**Side-entry take-out robot for vertical injection presses**

**Who needs it and why**
- Builders of vertical presses want to sell them with a robot fitted. It enters from the side between the open platens, grips the sprue, lifts it out, swings away and drops it.
- Today an operator does this, and sets the pace of the press.

**Goals**
- 300 robots a year.
- Price to the press builder about €3,500; factory cost under €2,000.

**Work to be done**
- Payload 0.5 kg; sprue stems 4 to 8 mm thick.
- Horizontal stroke 550 mm, adjustable down to 200 mm.
- Grip a sprue 700 mm beyond the front edge of the mounting pad.
- Lift at least 65 mm; working height adjustable over at least 90 mm.
- Swing 90°, which can be shortened to 70° or less.
- Turn the sprue 90° about the reach direction before release.
- Enter, grip, lift and leave the mould within 3 s.
- One million cycles a year, in oil mist and plastic dust, at 5 to 40 °C.

**Limits**
- Height above the pad: 850 mm.
- With the arm withdrawn: nothing more than 1,200 mm behind the pad's front edge.
- Mass: 30 kg.

**Must fit**
- Press pad 170 x 200 mm, with six M10 bolts in two lines 140 mm apart, at 25, 100 and 175 mm from the front edge.
- Air at 0.5 MPa, at most 0.6 MPa.
- 230 V from the press, at most 25 W.
- Press signals: mould open, stop, guard door, mould-close permit.

**Safety and setting**
- The mould can't close unless the arm is clear.
- A stop halts every motion; loss of air or power must not drop the arm.
- Electrical work to IEC 60204-1.
- A setter changes stroke and height at the press with no more than a hex key.

The designer's answer:

**What the numbers ask for**

The payload is only 5 N, but it hangs far out. I estimate the arm, wrist, gripper and sprue at 5 kg, centred about 0.6 m ahead of the column at full reach: 5 x 9.81 x 0.6 = 29.4 N m, say 30. That moment sizes the guides. At 1.5 m/s the same 5 kg carries ½ x 5 x 1.5² = 5.6 J into its end stop.

**Air or motors**

Every motion runs between two fixed ends, so nothing needs positions in between. Servo axes would give them, but five motors can't run on 25 W, and their drives would use up much of the €2,000. Air cylinders take their power from the press's air line. Five valve coils at 1 W, a 2.5 W dump valve and a buzzer leave about 17 W of the supply for the board, relays and sensors.

**One long beam**

A telescopic arm would leave less tail behind the column, but needs a second rail, carriage and drive. The brief allows 1,200 mm behind the pad edge, so a single beam fits and costs less. It is a 26 x 24 mm aluminium extrusion, 936 mm long, with a 15 mm steel rail on top.

The lift could sit at the hand. A cylinder with 80 mm of stroke is 165 mm long, though, and would have to enter the open mould. I put the lift at the column, where the whole arm rises.

**Swinging the column**

The column turns on a 30 mm shaft in two taper roller bearings. A rotary actuator would be compact, but a standard 40 x 125 cylinder with a laser-cut crank is cheaper and makes the shorter swings easy. The cylinder hangs 360 mm from the axis and pushes on a fixed pin at 80 mm. A 90° swing uses 112 mm of its stroke; a 100 mm crank would need 139 mm, more than it has. Two further holes, at 100 and 120 mm, give about 74° and 61°.

The weakest torque comes as the cylinder starts to pull from its longest working position: 528 N x 48.4 mm = 25.6 N m. With at most 2.6 kg m² (arm back), that gives at least 9.8 rad/s², so 110°/s is reached within 0.2 s. A steel dog 120 mm from the axis meets a 20 J absorber at each end of the 90° swing.

**Lift and height**

Two hardened 20 mm rods stand 176 mm apart, partly inside D-shaped extruded posts, which also tie the foot to the top plate. The carriage runs on four sealed ball bushes. Each pair is 34 mm apart between centres, so the arm's moment loads a bush with 30 / 2 / 0.034 = 440 N, against a rating of 1,630 N.

The 32 mm lift cylinder pulls up with 345 N at 0.5 MPa; the moving parts, about 8 kg, weigh 80 N. It stands nose down on a bridge clamped to both rods, and a separate lower stop clamps to one. Moving both shifts the working height. A floating coupler keeps the cylinder from fighting the ball bushes.

**Reach and its stop**

The 25 mm cylinder gives 245 N out and 206 N back. Its push rod floats in the striker, so the rail alone guides the arm. The two rail blocks stand 122 mm apart and see about 30 / 0.122 = 250 N, against 4.61 kN each.

A ring clamped on the beam's bevels sets the stroke from 155 to 550 mm. At full speed its absorber takes 5.6 J plus 245 N x 25 mm, 12 J in all, of a 40 J rating.

**Wrist and gripper**

A 20 mm piston with rack teeth turns an 18-tooth, module 1 pinion: 157 N x 9 mm = 1.4 N m. A 0.5 kg sprue hanging 100 mm off the axis needs 0.5 N m.

In the gripper a wedge spreads rollers on the tails of two steel fingers. Of the piston's 157 N, the return spring takes 41 N. The 20° flanks and the 30 to 48 mm finger lever turn the rest into about 100 N at each jaw, before friction. The jaws open 17 mm at their V-seats. A magnetic sensor reports whether a sprue is held.

**Processes at 300 a year**

Die-casting tools wouldn't pay back at this volume, so base and foot are sand cast in A356 and machined only where something seats. Posts and beam are sawn from extrusion. Most blocks and plates are milled from 6061, and most round parts are turned. The control box is 2 mm steel sheet, laser cut and bent. Cylinders, valves, rail, bearings and absorbers are bought.

**Stops, wiring and air lines**

The five valves close at their centre position, so a stop traps the air and halts each axis. A second channel drops the dump valve and empties the valve manifold. The mould-close permit passes two relays in series, and only the swivel-out switch can pull the second. A soldered link on the board adds the arm-back switch for a press whose mould lies beyond the withdrawn fingertips and their sprue.

A bent polycarbonate wall keeps the mains parts away from tubes and board. Lines reach the carriage in a free loop and the arm through a cable chain, then run inside the beam to the wrist.

**Assembly and service**

The swivel unit is built first, with the foot and rods on it. The lower stop, the carriage with its arm, and the bridge slide down the rods; then posts, top plate and box close the column. The hood can stand 130 mm off with its wires connected. Levers release the stroke stop, the lower stop and one side of the bridge; the bridge's other side needs a hex key.

**Check against the brief**

- **Stroke:** met, 550 mm, adjustable to 155 mm.
- **Reach:** met. The jaw seats come 1,033 mm from the axis, which is 771 mm beyond the pad edge.
- **Lift and height:** met, 75 mm of lift and 109 mm of adjustment with the full lift kept.
- **Swing and wrist:** met, 90° each; the swing shortens to about 61°.
- **Height:** to be checked with the rod lock, which makes the column taller. Without it, 772 mm over the hood screws.
- **Room behind:** met, about 1,072 mm to the bend of the cable chain.
- **Mounting:** met, the base takes the given bolt pattern with six 11 mm holes in two lines 140 mm apart, 25, 100 and 175 mm from its front edge.
- **Payload and sprue sizes:** to be tested. Stems up to about 6 mm lie on the V flanks; thicker ones bear on the V's edges.
- **Time in the mould:** missed where the arm must wait swung out, otherwise to be tested. Travel at 1,500 and 300 mm/s takes 1.2 s and the fingers about 0.1 s, which leaves at most 1.7 s for valves and cushioning. Where the arm must wait swung out, the swings in and out take at least 2 x 90 / 110 = 1.6 s of that. Such a press misses the 3 s at full stroke, because 0.1 s is too little for valves and cushioning. The swing must be made faster for it, and its cylinder, air flow and absorbers have to be worked out together.
- **Mass:** to be tested on a scale. The estimate is 25 kg, but adding up the sub-assemblies gives nearer 28, before the rod lock and the taller column.
- **Power:** to be tested at the mains side.
- **Air and press signals:** to be tested. The forces above are worked out at 0.5 MPa, and the press socket has 14 signal pins.
- **Life, oil mist and temperature:** to be tested.
- **Mould interlock and stops:** missed when air or power fails; the rest is to be tested. With the arm back, the fingertips still stand 233 mm beyond the pad edge, so the arm-back switch is a safe permit only where the mould lies further out. On other presses the swivel-out switch alone pulls the second relay, and the arm starts and waits swung out until the mould opens. After the full 90° its centre line lies 262 - 8 = 254 mm behind the pad edge. After the shorter swings, though, an arm run out still reaches beyond that edge, by about 250 mm at 61° (1,045 x cos 61° - 262), so there the second relay must need the arm-back switch as well, which isn't in the model yet. If air or power fails, the carriage is held but can creep down to its lower stop. A spring-applied lock on the lift rod must hold it, and its length has to be checked against the 850 - 772 = 78 mm of height left.
- **IEC 60204-1:** to be tested; the earth path through the painted box needs measuring.
- **Setting:** met, with levers and one hex key for each change: 5 mm for the height, at the bridge, and 2.5 mm for the stroke, at the band of the reach-out switch. Plain cable ties on that switch's spare lead would have to be cut and replaced each time, so two hook-and-loop straps hold it.
- **Cost:** not costed. Bought parts, castings, machining and assembly have to be priced for 300 a year against the €2,000 before release.

Some trade-offs remain. After each stroke change the setter must slide the reach-out switch to match and strap up its spare lead. The shorter swings end on the cylinder's own cushion at one side; its rating has still to be compared with ½ x 2.6 x 1.92² = 4.8 J plus the cylinder's push. Swinging with the arm out nearly doubles the inertia, so the normal cycle swings with it back.  The wrist's piston and cover seals and the gripper's piston seal enter over steep 45° chamfers and must be greased; these lead-ins must become 20° cones, like the one for the gripper plug's seal.

The model below still has no rod lock, no arm-back condition in the permit for the shorter swings, steep lead-ins for the seals named above, and a swing too slow for presses where the arm must wait swung out. I won't release it until all four are put right.

design.py (build123d, millimetres) builds the pieces and their assembly, and ends with product, the parts list, where each made piece names the folder of its shop programs. Part 1 of 5:

FILE: design.py
"""Side-entry take-out robot: a pneumatic sprue picker for vertical injection presses."""

import math
from collections import namedtuple
from functools import cache

from build123d import *


# ---------------------------------------------------------------- standards
X, Y, Z = Vector(1, 0, 0), Vector(0, 1, 0), Vector(0, 0, 1)
STANDING = (Align.CENTER, Align.CENTER, Align.MIN)
G18, G14 = 9.73, 13.16  # ISO 228 ports G1/8 and G1/4
PITCH = {3: 0.5, 4: 0.7, 5: 0.8, 6: 1, 8: 1.25, 10: 1.5, 12: 1.75, G18: 0.907, G14: 1.337}  # ISO 261 coarse
ROD_PITCH, FINE = 1.25, 1.5  # piston rod threads; absorbers and the locknut
CLEARANCE = {3: 3.4, 4: 4.5, 5: 5.5, 6: 6.6, 8: 9, 10: 11}  # ISO 273 medium
SINK, SINK_DEEP = {3: 6.5, 4: 8, 5: 10, 6: 11, 8: 14}, {4: 4.5, 5: 6, 6: 6.5, 8: 9}  # counterbores
CAP_HEAD = {3: 5.5, 4: 7, 5: 8.5, 6: 10, 8: 13, 12: 18}  # ISO 4762
KEY = {3: 2.5, 4: 3, 5: 4, 6: 5, 8: 6, 10: 8, 12: 10}
LEAD_IN = 0.5  # chamfer at the mouth of a seat
TIGHT = 0.03  # interference of a press fit

SWIVEL = 45  # each way
LIFT_DOWN, LIFT_UP = 10, 65
STROKE, REACH_BACK = 550, 25
REACH_OUT = STROKE - REACH_BACK
WRIST_TURN = 90
FINGER_OPEN = 10

# ---------------------------------------------------------------- base, in its own frame
BASE_TURN = -45
BASE_FRONT, BASE_REAR, BASE_WIDE, BASE_THICK = -262, 88, 170, 20
BASE_CORNER, DRAFT, CAST_FILLET, PAD_FILLET = 8, 2, 4, 2
MOUNT_ROWS, MOUNT_SPAN, MOUNT_SCREW = (25, 100, 175), 140, 10  # platen pattern 170 x 200
MOUNT_HOLES = [(BASE_FRONT + row, side * MOUNT_SPAN / 2) for row in MOUNT_ROWS for side in (-1, 1)]
SPOT_FACE, SPOT_DEEP = 21, 1.5
JACK_X, JACK_SCREW, JACK_LONG = -234, 12, 25
RIB_X, RIB_THICK, RIB_WIDE, RIB_TOP = -72, 16, 80, 80
PEDESTAL_D, PEDESTAL_TOP = 106, 46.5
BOSS_D, BOSS_TOP = 76, 80
BEARING_BORE, BEARING_OD, BEARING_WIDE, CUP_WIDE = 30, 55, 17, 13  # taper roller bearing 32006
LOWER_CUP, UPPER_CUP = 31, 62  # the cups' backs
CLIP_GROOVE, CLIP_SLOT, CLIP_THICK = 58, 2.15, 2  # DIN 472 55 x 2
SEAL_BORE, SEAL_OD, SEAL_WIDE = 35, 52, 7  # shaft seal DIN 3760
END_CAP = (6, 1.5, 2.5, 0.5)  # end cover 55 x 6 under the bearings: height, floor, wall, and its depth in the bore
CAP_THICK, CAP_SPIGOT, CAP_CIRCLE, CAP_SCREWS = 8, 1.5, 32.75, 6
CRANK_THICK, CRANK_RING, CRANK_NOSE, CRANK_CIRCLE, CRANK_PLAY = 12, 53, 18, 45, 0.1
CRANK_PINS = [(X * radius).rotate(Axis.Z, angle) for radius, angle in ((80, 0), (100, -7), (120, -10.7))]
CRANK_TOP = PEDESTAL_TOP + CRANK_THICK
DOG_R, DOG_D, DOG_SPIGOT, DOG_BOTTOM, DOG_SOCKET, DOG_TAP = 120, 25, 16, 25, 22, (8, 16)
DOG_BOSS = (44, 27, 38, 48)  # on the swing arm: across at its foot and top, and their heights
PAD_TOP, BRACKET_FROM, BRACKET_LONG, BRACKET_WIDE, BRACKET_HIGH, BRACKET_SPAN, BRACKET_SCREW = 23, 30, 24, 42, 22, 26, 6
EAR_SPAN, EAR_END, EAR_FILLET = (-59, -15), 150, 12  # ears of the base under the brackets

# ---------------------------------------------------------------- foot and column
FOOT_Z, FOOT_HIGH, FOOT_HALF, FOOT_STEP, FOOT_FILLET = 96, 48, 28, 74, 3
HUB_D, HUB_HIGH, HUB_BORE = 66, 54, 28
NOSE_HIGH, NOSE_PLAY = 52, 0.3
KEY_WIDE, KEY_HIGH, KEY_LONG, KEY_SHAFT, KEY_HUB = 8, 7, 32, 4, 3.3  # DIN 6885 A 8 x 7 x 32
SHAFT_BOTTOM, SHAFT_TAP, LOCKNUT_HIGH = 4, (10, 20), 7  # locknut KM6
HUB_CAP_D, HUB_CAP_THICK = 38, 7
PIVOT_X, TIP_D, TIP_HIGH, PIVOT_D = 360, 44, 40, 12
SWING_ROWS = [(10, 56, 44, 14), (70, 41, 44, 14), (150, 31, 42, 13), (260, 23, 38, 12), (PIVOT_X, 18, 33, 11)]  # x, half width, height, shoulder radius
SWING_WALL, SWING_HOLLOW = 7, (150, 330)  # open from below
CLIP_AT, CLIP_FOOT, CLIP_LOOP = (175, 10), 3, (13, 11)  # tube clip, and its loop from the screw seat
SWIVEL_Z, EYE_THICK = 70, 16
PIVOT_COLLAR, PIVOT_FLATS, PIVOT_STUD, PIVOT_RELIEF, PIVOT_WASHER, PIVOT_PLAY = 25, (22, 12), 22, (3.5, 9.4), 2.5, 0.2
PIVOT_GROOVE, PIVOT_CLIP, PIVOT_END = (1.1, 11.5), 1, 3  # DIN 471 12 x 1
ROD_D, ROD_Y, ROD_SOCKET, ROD_RECESS, ROD_BOSS_D = 20, 88, 32, 3, 32
POST_WIDE, POST_LEG, POST_EDGE, POST_FLOOR, POST_CROWN, POST_TOP = 50, 4, 86, 108, 116, 650
POST_LAND, POST_SHOULDER, POST_CORNER = 8, 105, 4
POST_SCREW_X, POST_SCREW_Z, POST_SEAT, POST_END_X = 13, (12, 42), 111.5, 6
TICK_FROM, TICK_STEP, TICKS, TICK_WIDE, TICK_DEEP = 90, 10, 45, 1, 0.3  # height scale
TOP_THICK, TOP_HALF = 12, 27
BRIDGE_Z, CLAMP_HIGH, CLAMP_HALF, BRIDGE_BOSS = 452, 18, 18, 22
CLAMP_Y, SLIT_WIDE, SLIT_END, SLEEVE_LONG = 72, 3.2, 64, 24
CLAMP_BORE = ROD_D + 0.05  # it slides on the rod when the lever is loose
UP_STOP_Y, DOWN_STOP_AT, LOWER_STOP_Z = 44, (13, -43), 284
HEEL_PLAY, HEEL_Y = 0.5, (-106, -84, -79)  # the lower stop's heel runs in the near post's channel, so that it cannot swing round its rod

# ---------------------------------------------------------------- carriage and arm
CARRIAGE_Z, CARRIAGE_HIGH, CARRIAGE_HALF, CARRIAGE_STEP, EAR_R = 320, 64, 22, 76, 18
BUSH_OD, BUSH_LONG = 28, 30  # ball bush KH2030
ARM_Y, ARM_Z, ARM_WIDE, ARM_HIGH, ARM_FRONT, ARM_REAR = 8, 320, 26, 24, -232, 704
ARM_WALL, ARM_ROOF, ARM_BEVEL, ARM_END_SPAN = 3, 7, 3, 14  # the stroke stop clamps on the bevels
ARM_TOP = ARM_Z + ARM_HIGH
ARM_WINDOWS, WINDOW_LONG, WINDOW_HIGH = (-196, 668), 52, 12  # tube ways in the far wall
RAIL_WIDE, RAIL_HIGH, RAIL_PITCH, RAIL_FRONT, RAIL_HOLES, RAIL_SINK = 15, 10, 40, -180, 22, 4.5  # miniature rail 15
BLOCK_TOP, BLOCK_LONG, BLOCK_WIDE, BLOCK_HOLES, BLOCK_X = 16, 42, 32, (20, 25), (-76, 46)
SLIDE_Z, SLIDE_THICK, SLIDE_WIDE, SLIDE_FRONT, SLIDE_REAR, SLIDE_WING = ARM_TOP + BLOCK_TOP, 12, 40, -104, 66, -48
SLIDE_FIT, TUNNEL_PLAY, LEDGE_HIGH = 0.04, 1, 2  # the plate registers in the carriage, and the rail blocks lie against its ledge
DECK_Z = SLIDE_Z + SLIDE_THICK
DECK_SCREWS = [(x, y) for x in (-15.5, 15.5) for y in (-7, 21)]
COUPLER_D, COUPLER_LONG, COUPLER_FLANGE, COUPLER_FLATS, COUPLER_RIM, COUPLER_FLOAT = 16, 26, 23, 19, 4, 1  # floating joint
UP_POCKET_D, UP_POCKET_Z = 18, 358
REACH_Y, REACH_Z = -28, 340
OUT_STOP_Y, OUT_STOP_X = 46, 72  # absorber for the outward stroke
LINE_HOLE = (-56, 368, 18)  # y, z and size of the way for the reach lines
CUSHION_X, CUSHION_Y, CUSHION_Z = (-153, -68), (-66, -10), 319
BACK_STOP_AT, CUSHION_PORT_X, CUSHION_PORT_Y, CUSHION_PORT_Z = (-52, 332), -114, -46, 350
CUSHION_SCREWS = [(x, y) for x in (-96, -76) for y in (-41, -16)]
PUSH_D, PUSH_THREAD, PUSH_STUD, PUSH_SOCKET, PUSH_WAY = 14, 8, 13, 18, 21.5
PUSH_FLATS, PUSH_FLOAT, PUSH_PLAY, PUSH_WASHER = 9, 0.8, 0.1, 1.6  # the push rod floats in the striker, so that the rail alone guides the arm
STOP_X, STOP_LONG, STOP_PLAY, STOP_FLOOR, STOP_WALL, STOP_ROOF = 352, 36, 1, 14.5, 4, 41
STOP_CORNER, STOP_NOTCH = 3.2, 2.2  # corners of its window, and the room over the rail
STOP_PAD, PAD_UNDER, PAD_GAP, STOP_DIMPLE = (25, 8), 6, 0.5, (6.5, 2)  # a V-block that takes the lever's force to the arm's bevels
STOP_TRAVEL = OUT_STOP_X + REACH_OUT - STOP_X  # slid this far back, the stop allows the whole stroke
STOP_FORWARD = 150
LIMIT_SCREWS = (STOP_X - STOP_FORWARD - CAP_HEAD[3] / 2, STOP_X + STOP_TRAVEL + STOP_LONG + CAP_HEAD[3] / 2)
END_THICK, END_Y, END_Z, END_CORNER = 12, (-8, 46), (318, 380), 10
CHAIN_Z, CHAIN_FIXED, CHAIN_MOVING_Y, CHAIN_PITCH, CHAIN_LINKS = 355, (86, 108), 32, 20, 41
CHAIN_WIDE, CHAIN_HIGH, CHAIN_EARS, CHAIN_BRACKET, CHAIN_WAY = 15, 22, 16, 3, 14
TRAY_THICK, TRAY_Y, TRAY_END, TRAY_SCREW_Z = 6, (58, 76), 160, (365, 377)
TRAY_Z = CHAIN_Z - CHAIN_HIGH / 2
CHAIN_SCREWS = [(CHAIN_FIXED[0] - back, CHAIN_FIXED[1]) for back in (8, 20)]

# ---------------------------------------------------------------- wrist, about its axis, from the housing's front
WRIST_X, WRIST_Z = -284, 343
WRIST_AT = Vector(WRIST_X, ARM_Y, WRIST_Z)
HOUSING_LONG, HOUSING_HALF, HOUSING_Z = 48, 40, (-15, 31)
NECK_END, NECK_HALF, NECK_TOP, NECK_LIP, NECK_SCREWS = 82, 17, 23, 6, (60, 73)
NECK_DOWELS, DOWEL_D, DOWEL_LONG, DOWEL_PROUD = [(57, 6.5), (78, -6.5)], 4, 12, 5  # they take the push rod's and the absorber's moment
MODULE, TEETH, BACKLASH = 1, 18, 0.1
RACK_X, RACK_Z, PISTON_BORE, MOUTH_BORE = 23, 14, 20, 21  # the ports open into the wider mouth, so that no seal is cut going in
RACK_TRAVEL = math.radians(WRIST_TURN) * MODULE * TEETH / 2
RACK_FLAT, RACK_GAPS = 35, 9
PINION_SHAFT, FRONT_BUSH_OD, REAR_BUSH_OD, WRIST_BUSH_LONG, PINION_ROOM = 12, 24, 16, 12, 22
COVER_LONG, COVER_HIGH, COVER_THICK, COVER_SPIGOT, COVER_BOSS, COVER_PITCH = 36, 34, 5, 5, 3, 13.5
RACK_LONG = round(2 * (HOUSING_HALF - COVER_SPIGOT - COVER_BOSS) - RACK_TRAVEL, 1)
WRIST_PORT_Y = HOUSING_HALF - COVER_SPIGOT - COVER_BOSS / 2
STRIKER_THICK, STRIKER_SCREW_Y, STRIKER_SCREW_Z = 8, 11, 13
TURN_GAP, TURN_THICK, TURN_WIDE, TURN_HIGH, TURN_SOCKET, TURN_SPAN, TURN_SINK = 1, 22, 30, 76, 12, 65, 7
SHAFT_FLAT, PINION_TAP = 5, (5, 10)
AIR_WAY, VENT = 2.5, 2

# ---------------------------------------------------------------- gripper, about its axis, from its flange
GRIPPER_AT = WRIST_AT - X * (TURN_GAP + TURN_THICK)
FLANGE_THICK, ROOT_END, ROOT_HALF, TAPER_END, FORK_END, FORK_HALF = 6, -41, 25, -68, -166, 17
FORK_WIDE, SLOT_WIDE, SLOT_END = 24, 14.4, -80
FORK_WINDOW = (-134, -103, 19)  # from, to, height
GRIP_BORE_END, WEDGE_D, WEDGE_ANGLE, PLUG_LONG, PLUG_SEAL, PISTON_LONG, GRIP_PORT = -65, 14, 20, 20, 8, 10, (-18, 9)
WEDGE_SEAL, WEDGE_GUIDE, WEDGE_BUSH = 3.3, 7.5, (16, 10)  # grooves from the piston's crown; bush of the shank
PLUG_DEEP, PLUG_PILOT, PLUG_GROOVE, PLUG_CLIP = 3, (9.9, 1.5), (1.1, 23), (18, 1)  # the plug lies behind a circlip DIN 472 22 x 1 and pilots the gripper in the turning plate
PLUG_MOUTH, RING_LEAD_ANGLE, RING_LEAD_ROUND = 22, 20, 2  # the plug's O-ring passes the circlip's groove untouched and enters over a cone, ISO 3601-2
RING_LEAD_LONG = (PLUG_MOUTH - MOUTH_BORE) / 2 / math.tan(math.radians(RING_LEAD_ANGLE))
SIDE_TAP_AT = (-20, 14)
FINGER_PIVOT, FINGER_LONG, FINGER_WIDE, FINGER_BOSS, FINGER_GAP, PIN_D = (-153, 9), 60, 14, 6.5, 0.2, 5
ROLLER_AT, ROLLER_D, ROLLER_WIDE, ROLLER_PIN = (30, 1.2), 8, 6, 3  # from the pivot
ROLLER_BORE = ROLLER_PIN + 0.05
SPRING_X, SPRING_POCKET, SPRING_DEEP = -10, 8, 5
SEAT_X, SEAT_DEEP, SERRATION_DEEP, SERRATION_FROM, SERRATION_PITCH = -48, 2.2, 1, 3.5, 2.3  # a V-seat for the sprue between pointed teeth
SERRATIONS = [SEAT_X + side * (SERRATION_FROM + i * SERRATION_PITCH) for side in (-1, 1) for i in range(3)]
SENSOR_SCREWS, SENSOR_Y, SENSOR_NOSE = (-35, -28), -9, 12
SENSOR_STUB, SENSOR_PLUG = (8, 7), (9.6, 24)  # M8 connector, IEC 61076-2-104
MAGNET, MAGNET_PILOT, PISTON_STOP = (15, 6, 6), 1, 5  # ring magnet for the runner sensor, and the stop that passes through it
RETURN_SPRING = dict(wire=1.4, outer=18.5, active_coils=6, free_length=52)
FINGER_SPRING = dict(wire=0.6, outer=5.4, active_coils=8, free_length=16.5)


def opened(x, z):
    """Where a point of the upper finger, given from its pivot, lies in the open gripper."""
    turned = Vector(x, 0, z).rotate(Axis.Y, FINGER_OPEN)
    return Vector(FINGER_PIVOT[0], 0, FINGER_PIVOT[1]) + turned


def wedge_apex(x, z):
    """Where the wedge's apex lies when it touches a roller centred at x, z."""
    angle = math.radians(WEDGE_ANGLE)
    return x - (z - ROLLER_D / 2 / math.cos(angle)) / math.tan(angle)


APEX_OPEN = wedge_apex(opened(*ROLLER_AT).X, opened(*ROLLER_AT).Z)
GRIP_STROKE = round(APEX_OPEN - wedge_apex(FINGER_PIVOT[0] + ROLLER_AT[0], FINGER_PIVOT[1] + ROLLER_AT[1]), 1)
RETURN_FITTED = -GRIP_BORE_END - PLUG_LONG - PISTON_LONG
SPRING_SEAT = opened(SPRING_X + FINGER_SPRING["outer"] / 2, FINGER_GAP + SPRING_DEEP - FINGER_PIVOT[1])
FINGER_FITTED = round(2 * SPRING_SEAT.Z, 1)

# ---------------------------------------------------------------- control box
SHEET, SHELF_THICK, SHELF_REAR = 2, 2, 108
SHELF_Z = POST_TOP + TOP_THICK
BOX_X, BOX_Y, BOX_Z, BOX_TOP, BOX_LIP = (-71, 53), (-22, 120), SHELF_Z + SHELF_THICK, 770, 18
APRON_Y, APRON_Z = -3, 636
BOX_SCREWS = [(-54, 16), (-54, 66), (12, 16), (14, 72)]
MAINS_CORNER, MAINS_FOOT, MAINS_SCREWS, WALL_GAP = (21, 27), (-44, 2, 10), [(-34, 16), (-8, 16)], 0.5  # the wall round the mains parts: its corner, and its foot from, to and front edge
PRESS_WAY, SUPPLY_WAY, BUZZER_WAY, EARTH_WAY = (-26, 740, 8), (-56, 686, 12), (-65, 712, 5), (8, 758, 8)  # ways through it: along, height and size
HOOD_SCREWS = [(BOX_X[1] - 10, y) for y in (BOX_Y[0] + 15, sum(BOX_Y) / 2, BOX_Y[1] - 15)]
APRON_SCREW_Y = 112
FLOOR_WAYS, WAY_D = [(-44, 96), (-8, 44)], 30  # lines to the duct and to the column
SOCKET_AT, SOCKET_SPAN, SOCKET_HOLE, SOCKET_FLANGE = (-26, 745), 28, 24, 3  # press cable: flanged round socket, shell 28
SWITCH_AT, SWITCH_CUT = (12, 738), (22, 28.5)  # rocker switch 31 x 25
PENDANT_AT, PENDANT_CUT, PENDANT_SPAN = (105, 736), (11.2, 19.8), 25  # D-sub 9, IEC 60807-3: rear shell 10.7 x 19.3
JACK_THREAD, JACK_PITCH, JACK_STUD, JACK_FLATS, JACK_HIGH, JACK_HOLE, PENDANT_FLANGE = 2.85, 0.635, 7.9, 4.75, 4.8, 3.2, 1.2  # jack posts 4-40 UNC
BUZZER_AT, BUZZER_EAR, BUZZER_FLANGE, BUZZER_LEAD, SMALL_WAY_D = (47, 675), (18, 19), 2, (-9, 704), 6
SUPPLY_AT, SUPPLY_SPAN, SUPPLY_SIZE = (-24, 697), 55, (78, 51, 28)
EARTH_AT, HOOD_EARTH_AT, FUSE_AT = (32, 748), (-8, 36), (12, 742)
VALVE_Y, VALVE_Z, VALVE_PORTS = [-6 + 19 * i for i in range(5)], 717, (-8, 8)
MANIFOLD_THICK, MANIFOLD_HIGH, MANIFOLD_Y, SILENCER_Z = 16, 54, (-17, 82), 20
MANIFOLD_SCREWS = [(y, VALVE_Z + z) for y in (-6, 72) for z in (-21, 21)]
LEAD_WAY, LEAD_WAY_D = (90, 679), 14  # valve leads through the rear wall
BOARD_AT, BOARD_SIZE, BOARD_THICK, BOARD_EDGE, STANDOFF = (6, 717), (84, 92), 1.6, 4, 8
BOARD_HOLES = [(sx * (BOARD_SIZE[0] / 2 - BOARD_EDGE), sy * (BOARD_SIZE[1] / 2 - BOARD_EDGE)) for sx in (-1, 1) for sy in (-1, 1)]
BOARD_PLUGS = dict(supply=(27, 40), press=(-12, 41.5), pendant=(-21, -41.5), buzzer=(-4.8, -41.5), valves=(15.5, -41.5), dump=(37, -31))
SENSOR_PLUGS = [(x, -26 + 11.5 * i) for x in (-37.5, -29.5) for i in range(4)]
REGULATOR_AT, REGULATOR_SPAN, PRESSURE_LEAD = (-24, VALVE_Z), 26, (-58, 756)
DUMP_X, DUMP_LONG, DUMP_SPAN = 11, 30, 18  # soft-start and dump valve, coupled to the regulator
DUCT_X, DUCT_Y, DUCT_Z, DUCT_SCREW_Z = (-58, 8), 90, (340, 648), (370, 620)

# ---------------------------------------------------------------- bought units
Air = namedtuple("Air", "bore stroke tube cap cap_long length nose nose_pitch nose_long rod neck thread thread_long port")
SWIVEL_AIR = Air(40, 125, 45, 47, 24, 200, 30, 2, 24, 16, 4, 12, 24, G14)
LIFT_AIR = Air(32, 80, 34, 37, 24, 165, 24, 2, 20, 12, 2, 10, 20, G18)
REACH_AIR = Air(25, STROKE, 29, 30, 20, 634, 22, FINE, 22, 10, 4, 10, 22, G18)
EYE_BACK, ROD_END_LONG, ROD_END_GAP = 14, 50, 10
NOSE_NUT = 8  # it locks a cylinder with its ports turned the right way
Absorber = namedtuple("Absorber", "thread length stroke cap cap_long rod")
SHORT_ABSORBER = Absorber(14, 58, 10, 12, 6, 4)
LONG_ABSORBER = Absorber(20, 110, 25, 16, 9, 6)
SHORT_NUT, LONG_NUT = (19, 5), (24, 8)  # their lock nuts: across flats, height
Fitting = namedtuple("Fitting", "thread thread_long tube body height reach")
PORT_G14, PORT_G18, PORT_M5 = Fitting(G14, 8, 6, 17, 15, 23), Fitting(G18, 6, 6, 13, 13, 21), Fitting(5, 4, 4, 9, 10, 17)
PORT_TALL = PORT_G18._replace(height=20)


# ================================================================ features
def facing(at, way, across=None):
    """A place whose z points along way."""
    return Plane(Vector(at), x_dir=across, z_dir=way).location


def block(xs, ys, zs, mode=Mode.ADD):
    with Locations((sum(xs) / 2, sum(ys) / 2, sum(zs) / 2)):
        Box(abs(xs[1] - xs[0]), abs(ys[1] - ys[0]), abs(zs[1] - zs[0]), mode=mode)


def boss(d, at, way, length, mode=Mode.ADD):
    with Locations(facing(at, way)):
        Cylinder(d / 2, length, align=STANDING, mode=mode)


def bore(d, at, way, depth, lead_in=0):
    """A flat-bottomed or through hole."""
    boss(d, at, way, depth, Mode.SUBTRACT)
    if lead_in:
        with Locations(facing(at, way)):
            Cone(d / 2 + lead_in, d / 2, lead_in, align=STANDING, mode=Mode.SUBTRACT)


def drilled(d, at, way, depth):
    """A blind hole that ends in the drill's point."""
    bore(d, at, way, depth)
    with Locations(facing(Vector(at) + way * depth, way)):
        Cone(d / 2, 0, d / 2 / math.tan(math.radians(70)), align=STANDING, mode=Mode.SUBTRACT)


def tap_drill(size, pitch=None):
    return round(size - (pitch or PITCH[size]) + 0.001, 1)


def tapped(size, at, way, depth, pitch=None):
    """A blind thread, drilled three pitches deeper."""
    drilled(tap_drill(size, pitch), at, way, depth + 3 * (pitch or PITCH[size]))
    bore(size, at, way, depth)


def reamed(d, at, way, depth):
    """A blind pin hole, drilled 2 deeper."""
    drilled(round(d - 0.2, 1), at, way, depth + 2)
    bore(d, at, way, depth)


def counterbored(size, at, way, through, sink=None):
    bore(CLEARANCE[size], at, way, through)
    bore(SINK[size], at, way, sink or SINK_DEEP[size])


def countersunk(size, at, way, through):
    """For ISO 10642."""
    bore(CLEARANCE[size], at, way, through, lead_in=(2.24 * size - CLEARANCE[size]) / 2)


def turned(profile):
    """Revolves (radius, z) points about z."""
    with BuildSketch(Plane.XZ, mode=Mode.PRIVATE) as section:
        Polygon(*profile, align=None)
    revolve(section.sketch, Axis.Z)


def corners(sketch, *points):
    """The sketch's vertices nearest to the points."""
    return [sketch.vertices().sort_by_distance(Vector(*point))[0] for point in points]


def ring_of(radius, count, start=0):
    return [(X * radius).rotate(Axis.Z, start + 360 * i / count) for i in range(count)]


def folded(points, thick, plane, depth):
    """Sheet whose outer face follows the points, turning left at each bend, with an inside radius of one thickness."""
    path = [Vector(*point) for point in points]
    inward = [(b - a).normalized().rotate(Axis.Z, 90) * thick for a, b in zip(path, path[1:])]
    inner = [path[0] + inward[0], *(p + a + b for p, a, b in zip(path[1:], inward, inward[1:])), path[-1] + inward[-1]]
    with BuildSketch(mode=Mode.PRIVATE) as section:
        Polygon(*path, *inner[::-1], align=None)
        fillet(corners(section, *inner[1:-1]), thick)
        fillet(corners(section, *path[1:-1]), 2 * thick)
    extrude(plane * section.sketch, depth, dir=plane.z_dir)


# ================================================================ base and swivel
DOG_LEAN = math.degrees(math.asin(SHORT_ABSORBER.stroke / 2 / DOG_R))  # an absorber stands in line with the dog's path at half its stroke
SWIVEL_STOPS = [Rot(0, 0, side * (SWIVEL - DOG_LEAN) - BASE_TURN) * Pos(DOG_R, 0, PAD_TOP) * Rot(0, 0, -90 * side) for side in (1, -1)]
BRACKET_PLACES = [stop * Pos(-BRACKET_FROM - BRACKET_LONG / 2, 0, 0) for stop in SWIVEL_STOPS]
BRACKET_HOLES = [(place * Pos(0, side * BRACKET_SPAN / 2, 0)).position for place in BRACKET_PLACES for side in (-1, 1)]
CRANK_HOLES = ring_of(CRANK_CIRCLE, 4, 45)
CAP_HOLES = ring_of(CAP_CIRCLE, CAP_SCREWS, 0)
CUP_SEAT = BEARING_OD - TIGHT


def base_casting(stock=0):
    """The base as cast, with that much stock on the faces that are machined."""
    lean = math.tan(math.radians(DRAFT))
    with BuildPart() as casting:
        with BuildSketch(Plane.XY.offset(-stock)) as plan:
            grow, half, (start, end) = stock * lean, BASE_WIDE / 2, EAR_SPAN
            for xs, ys in (((BASE_FRONT, BASE_REAR), (-half, half)), (EAR_SPAN, (0, EAR_END)), ((0, EAR_END), EAR_SPAN)):
                with Locations((sum(xs) / 2, sum(ys) / 2)):
                    RectangleRounded(xs[1] - xs[0] + 2 * grow, ys[1] - ys[0] + 2 * grow, BASE_CORNER + grow)
            fillet(corners(plan, (start, half), (end, half), (BASE_REAR, start), (BASE_REAR, end)), EAR_FILLET - grow)
        extrude(amount=BASE_THICK + stock, taper=DRAFT)
        with Locations((0, 0, BASE_THICK)):
            rise = PEDESTAL_TOP + stock - BASE_THICK
            Cone(PEDESTAL_D / 2, PEDESTAL_D / 2 - rise * lean, rise, align=STANDING)
        with BuildSketch(Plane.XY.offset(BASE_THICK)):
            with Locations((RIB_X, 0)):
                RectangleRounded(RIB_THICK, RIB_WIDE, 7)
        extrude(amount=RIB_TOP - BASE_THICK, taper=DRAFT)
        fillet(casting.edges().filter_by_position(Axis.Z, RIB_TOP, RIB_TOP), CAST_FILLET)
        top = casting.faces().filter_by(Plane.XY).filter_by_position(Axis.Z, BASE_THICK, BASE_THICK)[0]
        fillet([edge for wire in top.inner_wires() for edge in wire.edges()], CAST_FILLET)
        with Locations((0, 0, PEDESTAL_TOP)):
            rise = BOSS_TOP + stock - PEDESTAL_TOP
            if stock:
                Cone(BOSS_D / 2 + stock + rise * lean, BOSS_D / 2 + stock, rise, align=STANDING)
                fillet(casting.edges(Select.NEW), stock)
            else:
                Cylinder(BOSS_D / 2, rise, align=STANDING)
        for place in BRACKET_PLACES:  # seats of the absorber brackets
            with BuildSketch(Plane(place).offset(BASE_THICK - PAD_TOP)):
                RectangleRounded(BRACKET_LONG, BRACKET_WIDE - 5, 3)
            extrude(amount=PAD_TOP + stock - BASE_THICK, taper=DRAFT)
            fillet(casting.edges(Select.LAST).filter_by_position(Axis.Z, BASE_THICK, BASE_THICK), PAD_FILLET)
        with Locations((0, 0, -stock)):  # the bearing bore is cast open
            rise = BOSS_TOP + 2 * stock
            Cone(BEARING_OD / 2 - 3 - rise * lean, BEARING_OD / 2 - 3, rise, align=STANDING, mode=Mode.SUBTRACT)
    return casting.part


def make_base():
    with BuildPart() as base:
        add(base_casting())
        bore(CUP_SEAT, (0, 0, BOSS_TOP), -Z, BOSS_TOP, LEAD_IN)
        bore(CUP_SEAT, (0, 0, 0), Z, LOWER_CUP, LEAD_IN)
        for z in (LOWER_CUP + CLIP_THICK, UPPER_CUP - CLIP_THICK):  # circlip grooves
            bore(CLIP_GROOVE, (0, 0, z), -Z if z < PEDESTAL_TOP else Z, CLIP_SLOT)
        for x, y in MOUNT_HOLES:
            bore(CLEARANCE[MOUNT_SCREW], (x, y, BASE_THICK), -Z, BASE_THICK)
            bore(SPOT_FACE, (x, y, BASE_THICK), -Z, SPOT_DEEP)
        bore(JACK_SCREW, (JACK_X, 0, BASE_THICK), -Z, BASE_THICK)  # levelling screw
        for at in CRANK_HOLES:
            tapped(6, at + Z * PEDESTAL_TOP, -Z, 12)
        for at in CAP_HOLES:
            tapped(5, at + Z * BOSS_TOP, -Z, 10)
        for at in BRACKET_HOLES:
            tapped(BRACKET_SCREW, at, -Z, 12)
    return base.part


def make_absorber_bracket():
    with BuildPart() as bracket:
        Box(BRACKET_LONG, BRACKET_WIDE, BRACKET_HIGH, align=STANDING)
        chamfer(bracket.edges().filter_by(Axis.Z), 2)
        bore(SHORT_ABSORBER.thread, (-BRACKET_LONG / 2, 0, BRACKET_HIGH / 2), X, BRACKET_LONG)
        for side in (-1, 1):
            counterbored(BRACKET_SCREW, (0, side * BRACKET_SPAN / 2, BRACKET_HIGH), -Z, BRACKET_HIGH)
    return bracket.part


def make_crank():
    with BuildPart() as crank:
        with BuildSketch() as plan:
            Circle(CRANK_RING)
            for start, end in ((Vector(), CRANK_PINS[0]), (CRANK_PINS[0], CRANK_PINS[-1])):
                SlotCenterPoint((start + end) / 2, end, 2 * CRANK_NOSE)
            fillet(corners(plan, (CRANK_RING, CRANK_NOSE), (CRANK_RING, -CRANK_NOSE), (CRANK_PINS[0].X, -CRANK_NOSE)), CRANK_NOSE)
        extrude(amount=CRANK_THICK, dir=Z)
        bore(BOSS_D + CRANK_PLAY, (0, 0, CRANK_THICK), -Z, CRANK_THICK)
        for at in ring_of(CRANK_CIRCLE, 4, 0):
            counterbored(6, at + Z * CRANK_THICK, -Z, CRANK_THICK)
        for at in CRANK_PINS:
            bore(PIVOT_D, at + Z * CRANK_THICK, -Z, CRANK_THICK)
    return crank.part


def make_seal_cap():
    with BuildPart() as cap:
        boss(BOSS_D, (0, 0, 0), Z, CAP_THICK)
        boss(BEARING_OD - 0.1, (0, 0, 0), -Z, CAP_SPIGOT)
        chamfer([cap.edges().filter_by(GeomType.CIRCLE).sort_by(Axis.Z)[i] for i in (0, -1)], LEAD_IN)
        bore(SEAL_OD - 6, (0, 0, CAP_THICK), -Z, CAP_THICK + CAP_SPIGOT)
        bore(SEAL_OD, (0, 0, CAP_THICK), -Z, SEAL_WIDE, LEAD_IN)
        for at in CAP_HOLES:
            bore(CLEARANCE[5], at + Z * CAP_THICK, -Z, CAP_THICK)
    return cap.part


SHAFT_THREAD_END = LOWER_CUP - BEARING_WIDE + 1
SHAFT_COLLAR = UPPER_CUP + BEARING_WIDE
SHAFT_TOP = FOOT_Z + HUB_HIGH - 2
KEY_Z = FOOT_Z + HUB_HIGH / 2
SHAFT_RELIEF = (3, 27.6)  # width and diameter behind the locknut's thread


def make_swivel_shaft():
    with BuildPart() as shaft:
        boss(BEARING_BORE, (0, 0, SHAFT_BOTTOM), Z, UPPER_CUP - SHAFT_BOTTOM)
        with Locations(facing((0, 0, UPPER_CUP), -Z)):  # lead-in of the press seat
            Cone((BEARING_BORE + TIGHT) / 2, BEARING_BORE / 2, 3, align=STANDING)
        boss(BEARING_BORE + TIGHT, (0, 0, UPPER_CUP), Z, BEARING_WIDE)
        boss(SEAL_BORE, (0, 0, SHAFT_COLLAR), Z, FOOT_Z - SHAFT_COLLAR)
        boss(HUB_BORE - 0.02, (0, 0, FOOT_Z), Z, SHAFT_TOP - FOOT_Z)
        rims = shaft.edges().filter_by(GeomType.CIRCLE).group_by(Axis.Z)
        chamfer([*rims[0], *rims[-1]], 1)
        with Locations((0, 0, SHAFT_THREAD_END)):
            Cylinder(BEARING_BORE, SHAFT_RELIEF[0], align=STANDING, mode=Mode.SUBTRACT)
            Cylinder(SHAFT_RELIEF[1] / 2, SHAFT_RELIEF[0], align=STANDING)
        with BuildSketch(Plane.YZ.offset(HUB_BORE / 2 - KEY_SHAFT)):
            with Locations((0, KEY_Z)):
                SlotOverall(KEY_LONG, KEY_WIDE, rotation=90)
        extrude(amount=KEY_HIGH, mode=Mode.SUBTRACT)
        tapped(SHAFT_TAP[0], (0, 0, SHAFT_TOP), -Z, SHAFT_TAP[1])
    return shaft.part


def make_hub_cap():
    with BuildPart() as cap:
        Cylinder(HUB_CAP_D / 2, HUB_CAP_THICK, align=STANDING)
        chamfer(cap.edges().sort_by(Axis.Z)[-1], 1)
        countersunk(10, (0, 0, HUB_CAP_THICK), -Z, HUB_CAP_THICK)
    return cap.part


SPACER_OD, SPACER_BORE = 16, 12.2
CRANK_SPACER_LONG = SWIVEL_Z - EYE_THICK / 2 - CRANK_TOP


def spacer(outer, inner, length):
    with BuildPart() as ring:
        Cylinder(outer / 2, length, align=STANDING)
        bore(inner, (0, 0, 0), Z, length)
    return ring.part


def make_crank_spacer():
    return spacer(SPACER_OD, SPACER_BORE, CRANK_SPACER_LONG)


PIVOT_DROP = FOOT_Z - SWIVEL_Z - EYE_THICK / 2 - PIVOT_PLAY
PIVOT_GROOVE_Z = SWIVEL_Z - EYE_THICK / 2 - PIVOT_WASHER - FOOT_Z
PIVOT_LONG, PIVOT_JOURNAL = PIVOT_END + PIVOT_GROOVE[0] - PIVOT_GROOVE_Z, PIVOT_D - 0.04


def make_pivot_pin():
    """From the foot's underside: the stud draws the collar tight against it, and the cylinder's eye turns on the journal."""
    with BuildPart() as pin:
        boss(PIVOT_JOURNAL, (0, 0, 0), -Z, PIVOT_LONG)
        boss(PIVOT_COLLAR, (0, 0, 0), -Z, PIVOT_DROP)
        boss(PIVOT_RELIEF[1], (0, 0, 0), Z, PIVOT_RELIEF[0])
        boss(PIVOT_D, (0, 0, PIVOT_RELIEF[0]), Z, PIVOT_STUD - PIVOT_RELIEF[0])
        rims = pin.edges().filter_by(GeomType.CIRCLE).sort_by(Axis.Z)
        chamfer([rims[0], rims[-1]], 1)
        groove(PIVOT_GROOVE, PIVOT_GROOVE_Z - PIVOT_GROOVE[0] / 2)
        for side in (-1, 1):
            block((-PIVOT_COLLAR, PIVOT_COLLAR), (side * PIVOT_FLATS[0] / 2, side * PIVOT_COLLAR), (-PIVOT_DROP, PIVOT_FLATS[1] - PIVOT_DROP), Mode.SUBTRACT)
    return pin.part


DOG_SHOULDER = FOOT_Z - DOG_BOTTOM
DOG_LONG = DOG_SHOULDER + DOG_SOCKET - 1


def make_stop_dog():
    """Its screw draws the shoulder tight under the swing arm."""
    with BuildPart() as dog:
        Cylinder(DOG_D / 2, DOG_SHOULDER, align=STANDING)
        Cylinder(DOG_SPIGOT / 2 - 0.01, DOG_LONG, align=STANDING)
        rims = dog.edges().filter_by(GeomType.CIRCLE).sort_by(Axis.Z)
        chamfer([rims[0], rims[-1]], 1)
        tapped(DOG_TAP[0], (0, 0, DOG_LONG), -Z, DOG_TAP[1])
    return dog.part


# ================================================================ foot and column
NOSE_HALF, NOSE_END, NOSE_FILLET = POST_WIDE / 2 - POST_LEG - NOSE_PLAY, POST_FLOOR, 9
DOG_SEAT, CLIP_SEAT = 34, 39  # heights of the screw seats on the swing arm


def seams(casting):
    """Where the last shape meets what was there, above the parting."""
    return casting.edges(Select.NEW).filter_by(lambda edge: edge.center().Z > 1)


def swing_section(x, half, high, shoulder, below):
    """A section of the swing arm: flat below, drafted sides and round shoulders."""
    lean = math.tan(math.radians(2 * DRAFT))
    with BuildSketch(mode=Mode.PRIVATE) as section:
        Polygon((-half - below * lean, -below), (half + below * lean, -below), (half - high * lean, high), (-half + high * lean, high), align=None)
        fillet(section.vertices().group_by(Axis.Y)[-1], shoulder)
    return Plane.YZ.offset(x) * section.sketch


def swing_row(x):
    """The row of the swing arm at x, between the given ones."""
    a, b = next((a, b) for a, b in zip(SWING_ROWS, SWING_ROWS[1:]) if a[0] <= x <= b[0])
    return [u + (v - u) * (x - a[0]) / (b[0] - a[0]) for u, v in zip(a, b)]


def swing_hollow(stock=0):
    """The room in the swing arm, open from below."""
    grow = stock * math.tan(math.radians(2 * DRAFT))
    ends = [swing_row(SWING_HOLLOW[0]), SWING_ROWS[3], swing_row(SWING_HOLLOW[1])]
    side = [(x + way * grow, half - SWING_WALL - 1 + grow) for (x, half, _, _), way in zip(ends, (-1, 0, 1))]
    with BuildPart() as room:
        with BuildSketch(Plane.XY.offset(-stock)) as mouth:
            Polygon(*[(x, -y) for x, y in side], *side[::-1], align=None)
            fillet([v for end in (0, -1) for v in mouth.vertices().group_by(Axis.X)[end]], 9 + grow)
        extrude(amount=ends[-1][2] - SWING_WALL + stock, taper=2 * DRAFT)
        fillet(room.edges().group_by(Axis.Z)[-1], CAST_FILLET)
    return room.part


def foot_casting(stock=0):
    """The foot with its swing arm as cast, with that much stock on the faces that are machined."""
    lean = math.tan(math.radians(DRAFT))
    with BuildPart() as tip:
        with Locations((PIVOT_X, 0, -stock)):
            Cone(TIP_D / 2 + stock * lean, TIP_D / 2 - TIP_HIGH * lean, TIP_HIGH + stock, align=STANDING)
        fillet(tip.edges().sort_by(Axis.Z)[-1], FOOT_FILLET)
    with BuildPart() as casting:
        with BuildSketch(Plane.XY.offset(-stock)):  # cross beam
            RectangleRounded(2 * (FOOT_HALF + stock * lean), 2 * (NOSE_END + 4 + stock * lean), 8 + stock * lean)
        extrude(amount=FOOT_HIGH + stock, taper=DRAFT)
        fillet(casting.edges().group_by(Axis.Z)[-1], FOOT_FILLET)
        loft([swing_section(*row, stock) for row in SWING_ROWS])
        fillet(seams(casting), 2 * FOOT_FILLET)
        with Locations((0, 0, -stock)):
            Cone(HUB_D / 2 + stock * lean, HUB_D / 2 - (HUB_HIGH + stock) * lean, HUB_HIGH + 2 * stock, align=STANDING)
        fillet(seams(casting), FOOT_FILLET)
        with Locations((0, -ROD_Y, FOOT_HIGH), (0, ROD_Y, FOOT_HIGH)):
            rise = NOSE_HIGH + stock - FOOT_HIGH
            Cone(ROD_BOSS_D / 2, ROD_BOSS_D / 2 - 5 * rise * lean, rise, align=STANDING)
        fillet(casting.edges().filter_by(GeomType.CIRCLE).filter_by(lambda edge: math.isclose(edge.radius, ROD_BOSS_D / 2)), FOOT_FILLET)
        add(tip.part)
        fillet(seams(casting), FOOT_FILLET)
        with Locations((DOG_R, 0, DOG_BOSS[2])):
            Cone(DOG_BOSS[0] / 2, DOG_BOSS[1] / 2, DOG_BOSS[3] - DOG_BOSS[2], align=STANDING)
        fillet(seams(casting), 2 * FOOT_FILLET)
        add(swing_hollow(stock), mode=Mode.SUBTRACT)
    return casting.part


def make_foot():
    with BuildPart() as foot:
        add(foot_casting())
        with BuildSketch() as cut:  # the noses that the posts sit on
            with Locations((0, FOOT_STEP)):
                Rectangle(4 * FOOT_HALF, 60, align=(Align.CENTER, Align.MIN))
                Rectangle(2 * NOSE_HALF, NOSE_END - FOOT_STEP, align=(Align.CENTER, Align.MIN), mode=Mode.SUBTRACT)
            fillet(corners(cut, (-NOSE_HALF, NOSE_END), (NOSE_HALF, NOSE_END)), POST_CORNER + 1)
            fillet(corners(cut, (-NOSE_HALF, FOOT_STEP), (NOSE_HALF, FOOT_STEP)), NOSE_FILLET)
            mirror(about=Plane.XZ)
        extrude(amount=HUB_HIGH, dir=Z, mode=Mode.SUBTRACT)
        bore(HUB_BORE, (0, 0, 0), Z, HUB_HIGH, LEAD_IN)
        block((0, HUB_BORE / 2 + KEY_HUB), (-KEY_WIDE / 2, KEY_WIDE / 2), (0, HUB_HIGH), Mode.SUBTRACT)
        for side in (-1, 1):
            bore(ROD_D, (0, side * ROD_Y, NOSE_HIGH), -Z, ROD_SOCKET, LEAD_IN)
            counterbored(8, (0, side * ROD_Y, 0), Z, NOSE_HIGH)
            for x in (-POST_SCREW_X, POST_SCREW_X):
                for z in POST_SCREW_Z:
                    tapped(5, (x, side * NOSE_END, z), -Y * side, 10)
        bore(DOG_SPIGOT, (DOG_R, 0, 0), Z, DOG_SOCKET, LEAD_IN)
        counterbored(8, (DOG_R, 0, HUB_HIGH), -Z, HUB_HIGH, HUB_HIGH - DOG_SEAT)
        tapped(PIVOT_D, (PIVOT_X, 0, 0), Z, PIVOT_STUD + 3)
        bore(SINK[8], (*CLIP_AT, HUB_HIGH), -Z, HUB_HIGH - CLIP_SEAT)
        tapped(4, (*CLIP_AT, CLIP_SEAT), -Z, 8)
    return foot.part


POST_LONG = POST_TOP - FOOT_Z
POST_END_Y = (POST_FLOOR + POST_CROWN) / 2
ROD_BOTTOM = FOOT_Z + NOSE_HIGH - ROD_SOCKET
ROD_LONG = POST_TOP + ROD_RECESS - ROD_BOTTOM


def post_section():
    """The extrusion: a D-shaped channel, its crown toward +y."""
    with BuildSketch(mode=Mode.PRIVATE) as section:
        with BuildLine():
            Polyline((POST_WIDE / 2, POST_SHOULDER), (POST_WIDE / 2, POST_EDGE), (-POST_WIDE / 2, POST_EDGE), (-POST_WIDE / 2, POST_SHOULDER))
            Line((-POST_LAND, POST_CROWN), (POST_LAND, POST_CROWN))
            for side in (-1, 1):
                TangentArc((side * POST_LAND, POST_CROWN), (side * POST_WIDE / 2, POST_SHOULDER), tangent=(side, 0))
        make_face()
        with Locations((0, POST_FLOOR)):
            RectangleRounded(POST_WIDE - 2 * POST_LEG, POST_WIDE, POST_CORNER, align=(Align.CENTER, Align.MAX), mode=Mode.SUBTRACT)
        fillet(section.vertices().group_by(Axis.Y)[0], 1)
    return section.sketch


def post():
    with BuildPart() as piece:
        extrude(post_section(), POST_LONG, dir=Z)
        for x in (-POST_SCREW_X, POST_SCREW_X):
            for z in POST_SCREW_Z:
                counterbored(5, (x, POST_CROWN, z), -Y, POST_CROWN - POST_FLOOR, POST_CROWN - POST_SEAT)
        for x in (-POST_END_X, POST_END_X):
            tapped(4, (x, POST_END_Y, POST_LONG), -Z, 11)
    return piece.part


def tick_span(i):
    """From and to across the crown: every fifth tick is long."""
    return (-POST_LAND + 1, 0 if i % 5 == 0 else -POST_LAND / 2)


def make_near_post():
    with BuildPart() as piece:
        add(post())
        with BuildSketch(Plane.XZ.offset(-POST_CROWN)):
            for i in range(TICKS):
                start, end = tick_span(i)
                with Locations(((start + end) / 2, TICK_FROM + i * TICK_STEP)):
                    SlotCenterToCenter(end - start, TICK_WIDE)
        extrude(amount=TICK_DEEP, mode=Mode.SUBTRACT)
    return piece.part


def make_far_post():
    with BuildPart() as piece:
        add(post())
        for z in DUCT_SCREW_Z:
            bore(4, (0, POST_CROWN, z - FOOT_Z), -Y, POST_CROWN - POST_FLOOR)
    return piece.part


def make_guide_rod():
    with BuildPart() as rod:
        Cylinder(ROD_D / 2, ROD_LONG, align=STANDING)
        chamfer(rod.edges().filter_by(GeomType.CIRCLE), LEAD_IN)
        tapped(8, (0, 0, 0), Z, 18)
        tapped(8, (0, 0, ROD_LONG), -Z, 18)
    return rod.part


PANEL_X = BOX_X[0] + SHEET
BUZZER_SCREWS = [(BUZZER_AT[0] + way * BUZZER_EAR[0], BUZZER_AT[1] + way * BUZZER_EAR[1]) for way in (-1, 1)]


def make_top_plate():
    end = POST_CROWN + 2
    with BuildPart() as plate:
        with BuildSketch() as plan:
            Polygon((-TOP_HALF, -end), (TOP_HALF, -end), (TOP_HALF, end), (PANEL_X, end), (PANEL_X, BOX_Y[0]), (-TOP_HALF, BOX_Y[0]), align=None)
            fillet(corners(plan, (-TOP_HALF, -end), (TOP_HALF, -end), (TOP_HALF, end), (-TOP_HALF, BOX_Y[0])), 14)
        extrude(amount=TOP_THICK)
        for side in (-1, 1):
            countersunk(8, (0, side * ROD_Y, TOP_THICK), -Z, TOP_THICK)
            bore(ROD_D, (0, side * ROD_Y, 0), Z, ROD_RECESS, LEAD_IN)
            for x in (-POST_END_X, POST_END_X):
                counterbored(4, (x, side * POST_END_Y, TOP_THICK), -Z, TOP_THICK)
        for size, places in ((5, BOX_SCREWS), (4, MAINS_SCREWS)):
            for x, y in places:
                bore(size, (x, y, TOP_THICK), -Z, TOP_THICK)
        for x, y in FLOOR_WAYS:
            bore(WAY_D - 2, (x, y, TOP_THICK), -Z, TOP_THICK)
        tapped(4, (PANEL_X, APRON_SCREW_Y, TOP_THICK / 2), X, 8)
        tapped(3, (PANEL_X, BUZZER_SCREWS[0][0], BUZZER_SCREWS[0][1] - POST_TOP), X, 8)
    return plate.part


def rod_clamp(side):
    """A clamp round the guide rod on that side: an L-shaped slit frees one jaw, and the eye's outer wall is its hinge."""
    bore(CLAMP_BORE, (0, side * ROD_Y, CLAMP_HIGH), -Z, CLAMP_HIGH, LEAD_IN)
    knee = Vector(0, side * SLIT_END)
    with BuildSketch(mode=Mode.PRIVATE) as slit:
        for end in (Vector(0, side * ROD_Y), knee + X * 2 * CLAMP_HALF):
            SlotCenterPoint((knee + end) / 2, end, SLIT_WIDE)
    extrude(slit.sketch, CLAMP_HIGH, mode=Mode.SUBTRACT)
    bore(CLEARANCE[6], (CLAMP_HALF, side * CLAMP_Y, CLAMP_HIGH / 2), -X, CLAMP_HALF)
    bore(6, (0, side * CLAMP_Y, CLAMP_HIGH / 2), -X, CLAMP_HALF)

def make_bridge():
    with BuildPart() as bridge:
        with BuildSketch() as plan:
            SlotCenterToCenter(2 * ROD_Y, 2 * CLAMP_HALF, rotation=90)
            Circle(BRIDGE_BOSS)
            fillet(plan.vertices().filter_by(lambda v: 1 < abs(v.Y) < BRIDGE_BOSS), 10)
        extrude(amount=CLAMP_HIGH)
        bore(LIFT_AIR.nose, (0, 0, CLAMP_HIGH), -Z, CLAMP_HIGH)
        bore(SHORT_ABSORBER.thread, (0, UP_STOP_Y, CLAMP_HIGH), -Z, CLAMP_HIGH)
        for side in (-1, 1):
            rod_clamp(side)
    return bridge.part


def make_lower_stop():
    x, y = DOWN_STOP_AT
    with BuildPart() as stop:
        with BuildSketch() as plan:
            half = POST_WIDE / 2 - POST_LEG - HEEL_PLAY
            heel = list(zip((half, half, CLAMP_HALF), HEEL_Y))
            Polygon(*heel, (CLAMP_HALF, y - 15), (x + 13, y - 7), (x + 13, y + 13), (x - 11, y + 13), (-CLAMP_HALF, y - 18), *[(-u, v) for u, v in heel[::-1]], align=None)
            fillet(plan.vertices().filter_by(lambda v: v.Y > HEEL_Y[0] + 1), 7)
            fillet(plan.vertices().group_by(Axis.Y)[0], POST_CORNER)
        extrude(amount=CLAMP_HIGH)
        bore(SHORT_ABSORBER.thread, (x, y, CLAMP_HIGH), -Z, CLAMP_HIGH)
        rod_clamp(-1)
    return stop.part


# ================================================================ carriage
def make_carriage():
    deck = DECK_Z - CARRIAGE_Z
    with BuildPart() as carriage:
        with BuildSketch() as plan:
            side = [(EAR_R, -ROD_Y), (EAR_R, 4 - ROD_Y), (CARRIAGE_HALF, -CARRIAGE_STEP), (CARRIAGE_HALF, CARRIAGE_STEP), (EAR_R, ROD_Y - 4), (EAR_R, ROD_Y)]
            Polygon(*side, *[(-x, -y) for x, y in side], align=None)
            fillet(plan.vertices().filter_by(lambda v: abs(abs(v.Y) - ROD_Y + 4) < 0.1), 12)
            with Locations((0, -ROD_Y), (0, ROD_Y)):
                Circle(EAR_R)
        extrude(amount=CARRIAGE_HIGH)
        for play, high in ((TUNNEL_PLAY, deck - SLIDE_THICK), (SLIDE_FIT, deck)):
            block((-CARRIAGE_HALF, CARRIAGE_HALF), [ARM_Y + side * (SLIDE_WIDE + play) / 2 for side in (-1, 1)], (0, high), Mode.SUBTRACT)
        for y in (-ROD_Y, ROD_Y):
            bore(BUSH_OD, (0, y, CARRIAGE_HIGH), -Z, CARRIAGE_HIGH, LEAD_IN)
            bore(BUSH_OD, (0, y, 0), Z, BUSH_LONG, LEAD_IN)
        bore(COUPLER_D + COUPLER_FLOAT, (0, 0, CARRIAGE_HIGH), -Z, CARRIAGE_HIGH)
        for x, y in DECK_SCREWS:
            counterbored(5, (x, y, CARRIAGE_HIGH), -Z, CARRIAGE_HIGH - deck)
        bore(UP_POCKET_D, (0, UP_STOP_Y, CARRIAGE_HIGH), -Z, CARRIAGE_Z + CARRIAGE_HIGH - UP_POCKET_Z)
        for size, y, z in ((REACH_AIR.nose, REACH_Y, REACH_Z), (LONG_ABSORBER.thread, OUT_STOP_Y, REACH_Z), (LINE_HOLE[2], *LINE_HOLE[:2])):
            bore(size, (CARRIAGE_HALF, y, z - CARRIAGE_Z), -X, 2 * CARRIAGE_HALF)
        for z in TRAY_SCREW_Z:
            tapped(4, (CARRIAGE_HALF, sum(TRAY_Y) / 2, z - CARRIAGE_Z), -X, 9)
    return carriage.part


BLOCK_SCREWS = [(x + sx * BLOCK_HOLES[0] / 2, ARM_Y + sy * BLOCK_HOLES[1] / 2) for x in BLOCK_X for sx in (-1, 1) for sy in (-1, 1)]
BLOCK_SINK = 5.5


def make_slide_plate():
    near, far, wing = ARM_Y - SLIDE_WIDE / 2, ARM_Y + SLIDE_WIDE / 2, CUSHION_X[1]
    with BuildPart() as plate:
        with BuildSketch() as plan:
            Polygon((SLIDE_FRONT, SLIDE_WING), (wing, SLIDE_WING), (wing + near - SLIDE_WING, near), (SLIDE_REAR, near), (SLIDE_REAR, far), (SLIDE_FRONT, far), align=None)
            fillet(corners(plan, (wing + near - SLIDE_WING, near)), 10)
            fillet(corners(plan, (SLIDE_FRONT, SLIDE_WING), (SLIDE_FRONT, far), (SLIDE_REAR, near), (SLIDE_REAR, far)), 3)
        extrude(amount=SLIDE_THICK)
        extrude(plan.sketch, -LEDGE_HIGH)
        block((SLIDE_FRONT, SLIDE_REAR), (SLIDE_WING, ARM_Y + BLOCK_WIDE / 2), (-LEDGE_HIGH, 0), Mode.SUBTRACT)
        bore(COUPLER_D + COUPLER_FLOAT, (0, 0, SLIDE_THICK), -Z, SLIDE_THICK)
        with BuildSketch(Plane.XY.offset(SLIDE_THICK)):  # it keeps the coupler from turning
            with Locations((0, (COUPLER_FLANGE + COUPLER_FLOAT) / 2)):
                RectangleRounded(COUPLER_FLATS + COUPLER_FLOAT, SLIDE_WIDE, 4.5, align=(Align.CENTER, Align.MAX))
        extrude(amount=-COUPLER_RIM, mode=Mode.SUBTRACT)
        for x, y in DECK_SCREWS:
            bore(5, (x, y, SLIDE_THICK), -Z, SLIDE_THICK)
        for x, y in BLOCK_SCREWS:
            counterbored(3, (x, y, SLIDE_THICK), -Z, SLIDE_THICK, BLOCK_SINK)
        for x, y in CUSHION_SCREWS:
            counterbored(5, (x, y, SLIDE_THICK), -Z, SLIDE_THICK)
    return plate.part


COUPLER_BELOW, COUPLER_COLLAR = 10, COUPLER_RIM - 0.1


def make_rod_coupler():
    with BuildPart() as coupler:
        boss(COUPLER_D, (0, 0, -COUPLER_BELOW), Z, COUPLER_LONG)
        chamfer(coupler.edges().filter_by(GeomType.CIRCLE), LEAD_IN)
        with BuildSketch():
            Circle(COUPLER_FLANGE / 2)
            Rectangle(COUPLER_FLATS, COUPLER_FLANGE, mode=Mode.INTERSECT)
        extrude(amount=-COUPLER_COLLAR)
        bore(LIFT_AIR.thread, (0, 0, -COUPLER_BELOW), Z, COUPLER_LONG)
    return coupler.part


CUSHION_AT = Vector(CUSHION_X[1], REACH_Y, REACH_Z)
CUSHION_THREAD = 30


def make_cushion_block():
    """About the push rod's axis, from the rear face."""
    long = CUSHION_X[1] - CUSHION_X[0]
    near, top = CUSHION_Y[0] - REACH_Y, SLIDE_Z - REACH_Z
    absorber = Vector(CUSHION_X[1], *BACK_STOP_AT) - CUSHION_AT
    port = Vector(CUSHION_PORT_X, CUSHION_PORT_Y, CUSHION_PORT_Z) - CUSHION_AT
    with BuildPart() as piece:
        block((-long, 0), (near, CUSHION_Y[1] - REACH_Y), (CUSHION_Z - REACH_Z, top))
        chamfer(piece.edges().filter_by(Axis.Z), 1)
        for x, way in ((0, -X), (-long, X)):
            bore(PUSH_WAY, (x, 0, 0), way, long / 2, LEAD_IN)
        bore(LONG_ABSORBER.thread, absorber, -X, long)
        bore(LONG_ABSORBER.thread + 0.5, absorber - X * long, X, long - CUSHION_THREAD)
        for x, y in CUSHION_SCREWS:
            tapped(5, Vector(x, y, SLIDE_Z) - CUSHION_AT, -Z, 11)
        tapped(G18, (port.X, near, port.Z), Y, 7)
        tapped(G18, (port.X, port.Y, top), -Z, 7)
        drilled(5, (port.X, near, port.Z), Y, port.Y - near)
    return piece.part


def make_chain_tray():
    """From the carriage's rear face, with the chain's seat on z = 0."""
    x0, y0 = CARRIAGE_HALF, CHAIN_FIXED[1]
    flat = 2 * TRAY_THICK + 8
    with BuildPart() as tray:
        folded([(0, TRAY_SCREW_Z[1] + 7 - TRAY_Z), (0, -TRAY_THICK), (flat, -TRAY_THICK)], TRAY_THICK, Plane.XZ.offset(-TRAY_Y[1]), TRAY_Y[1] - TRAY_Y[0])
        with BuildSketch(Plane.XY.offset(-TRAY_THICK)):
            Polygon((flat, TRAY_Y[0]), (flat + 16, TRAY_Y[0]), (flat + 66, y0 - 10), (TRAY_END - x0, y0 - 10), (TRAY_END - x0, y0 + 10), (flat + 14, y0 + 10), (flat, TRAY_Y[1]), align=None)
        extrude(amount=TRAY_THICK)
        for z in TRAY_SCREW_Z:
            bore(CLEARANCE[4], (0, sum(TRAY_Y) / 2, z - TRAY_Z), X, TRAY_THICK)
        for x, y in CHAIN_SCREWS:
            bore(4, (x - x0, y, 0), -Z, TRAY_THICK)
    return tray.part


# ================================================================ arm
ARM_LONG = ARM_REAR - ARM_FRONT
RAIL_SCREWS = [RAIL_FRONT + RAIL_PITCH * (i + 0.5) for i in range(RAIL_HOLES)]
HOLLOW_Z = (ARM_WALL + ARM_HIGH - ARM_ROOF) / 2
ROOF_Z = ARM_HIGH - ARM_ROOF / 2


def arm_section():
    with BuildSketch(mode=Mode.PRIVATE) as section:
        Rectangle(ARM_WIDE, ARM_HIGH, align=(Align.CENTER, Align.MIN))
        chamfer(section.vertices(), ARM_BEVEL)
        with Locations((0, HOLLOW_Z)):
            RectangleRounded(ARM_WIDE - 2 * ARM_WALL, ARM_HIGH - ARM_WALL - ARM_ROOF, 1.5, mode=Mode.SUBTRACT)
    return section.sketch


def make_arm():
    """From its front end, on its underside."""
    with BuildPart() as arm:
        extrude(Plane.YZ * arm_section(), ARM_LONG, dir=X)
        with Locations(*[(x - ARM_FRONT, 0, ARM_HIGH) for x in RAIL_SCREWS]):
            Hole(3 / 2, ARM_ROOF)
        for x in NECK_SCREWS:
            bore(6, (WRIST_X + x - ARM_FRONT, 0, ARM_HIGH), -Z, ARM_ROOF)
        for x, y in NECK_DOWELS:
            bore(DOWEL_D - TIGHT, (WRIST_X + x - ARM_FRONT, y, ARM_HIGH), -Z, ARM_ROOF + 1)
        with BuildSketch(Plane.XZ.offset(-ARM_WIDE / 2)):
            with Locations(*[(x - ARM_FRONT, HOLLOW_Z) for x in ARM_WINDOWS]):
                SlotOverall(WINDOW_LONG, WINDOW_HIGH)
        extrude(amount=ARM_WALL, mode=Mode.SUBTRACT)
        for x in LIMIT_SCREWS:
            bore(3, (x - ARM_FRONT, 0, 0), Z, ARM_WALL)
        for side in (-1, 1):
            tapped(4, (ARM_LONG, side * ARM_END_SPAN / 2, ROOF_Z), -X, 10)
    return arm.part
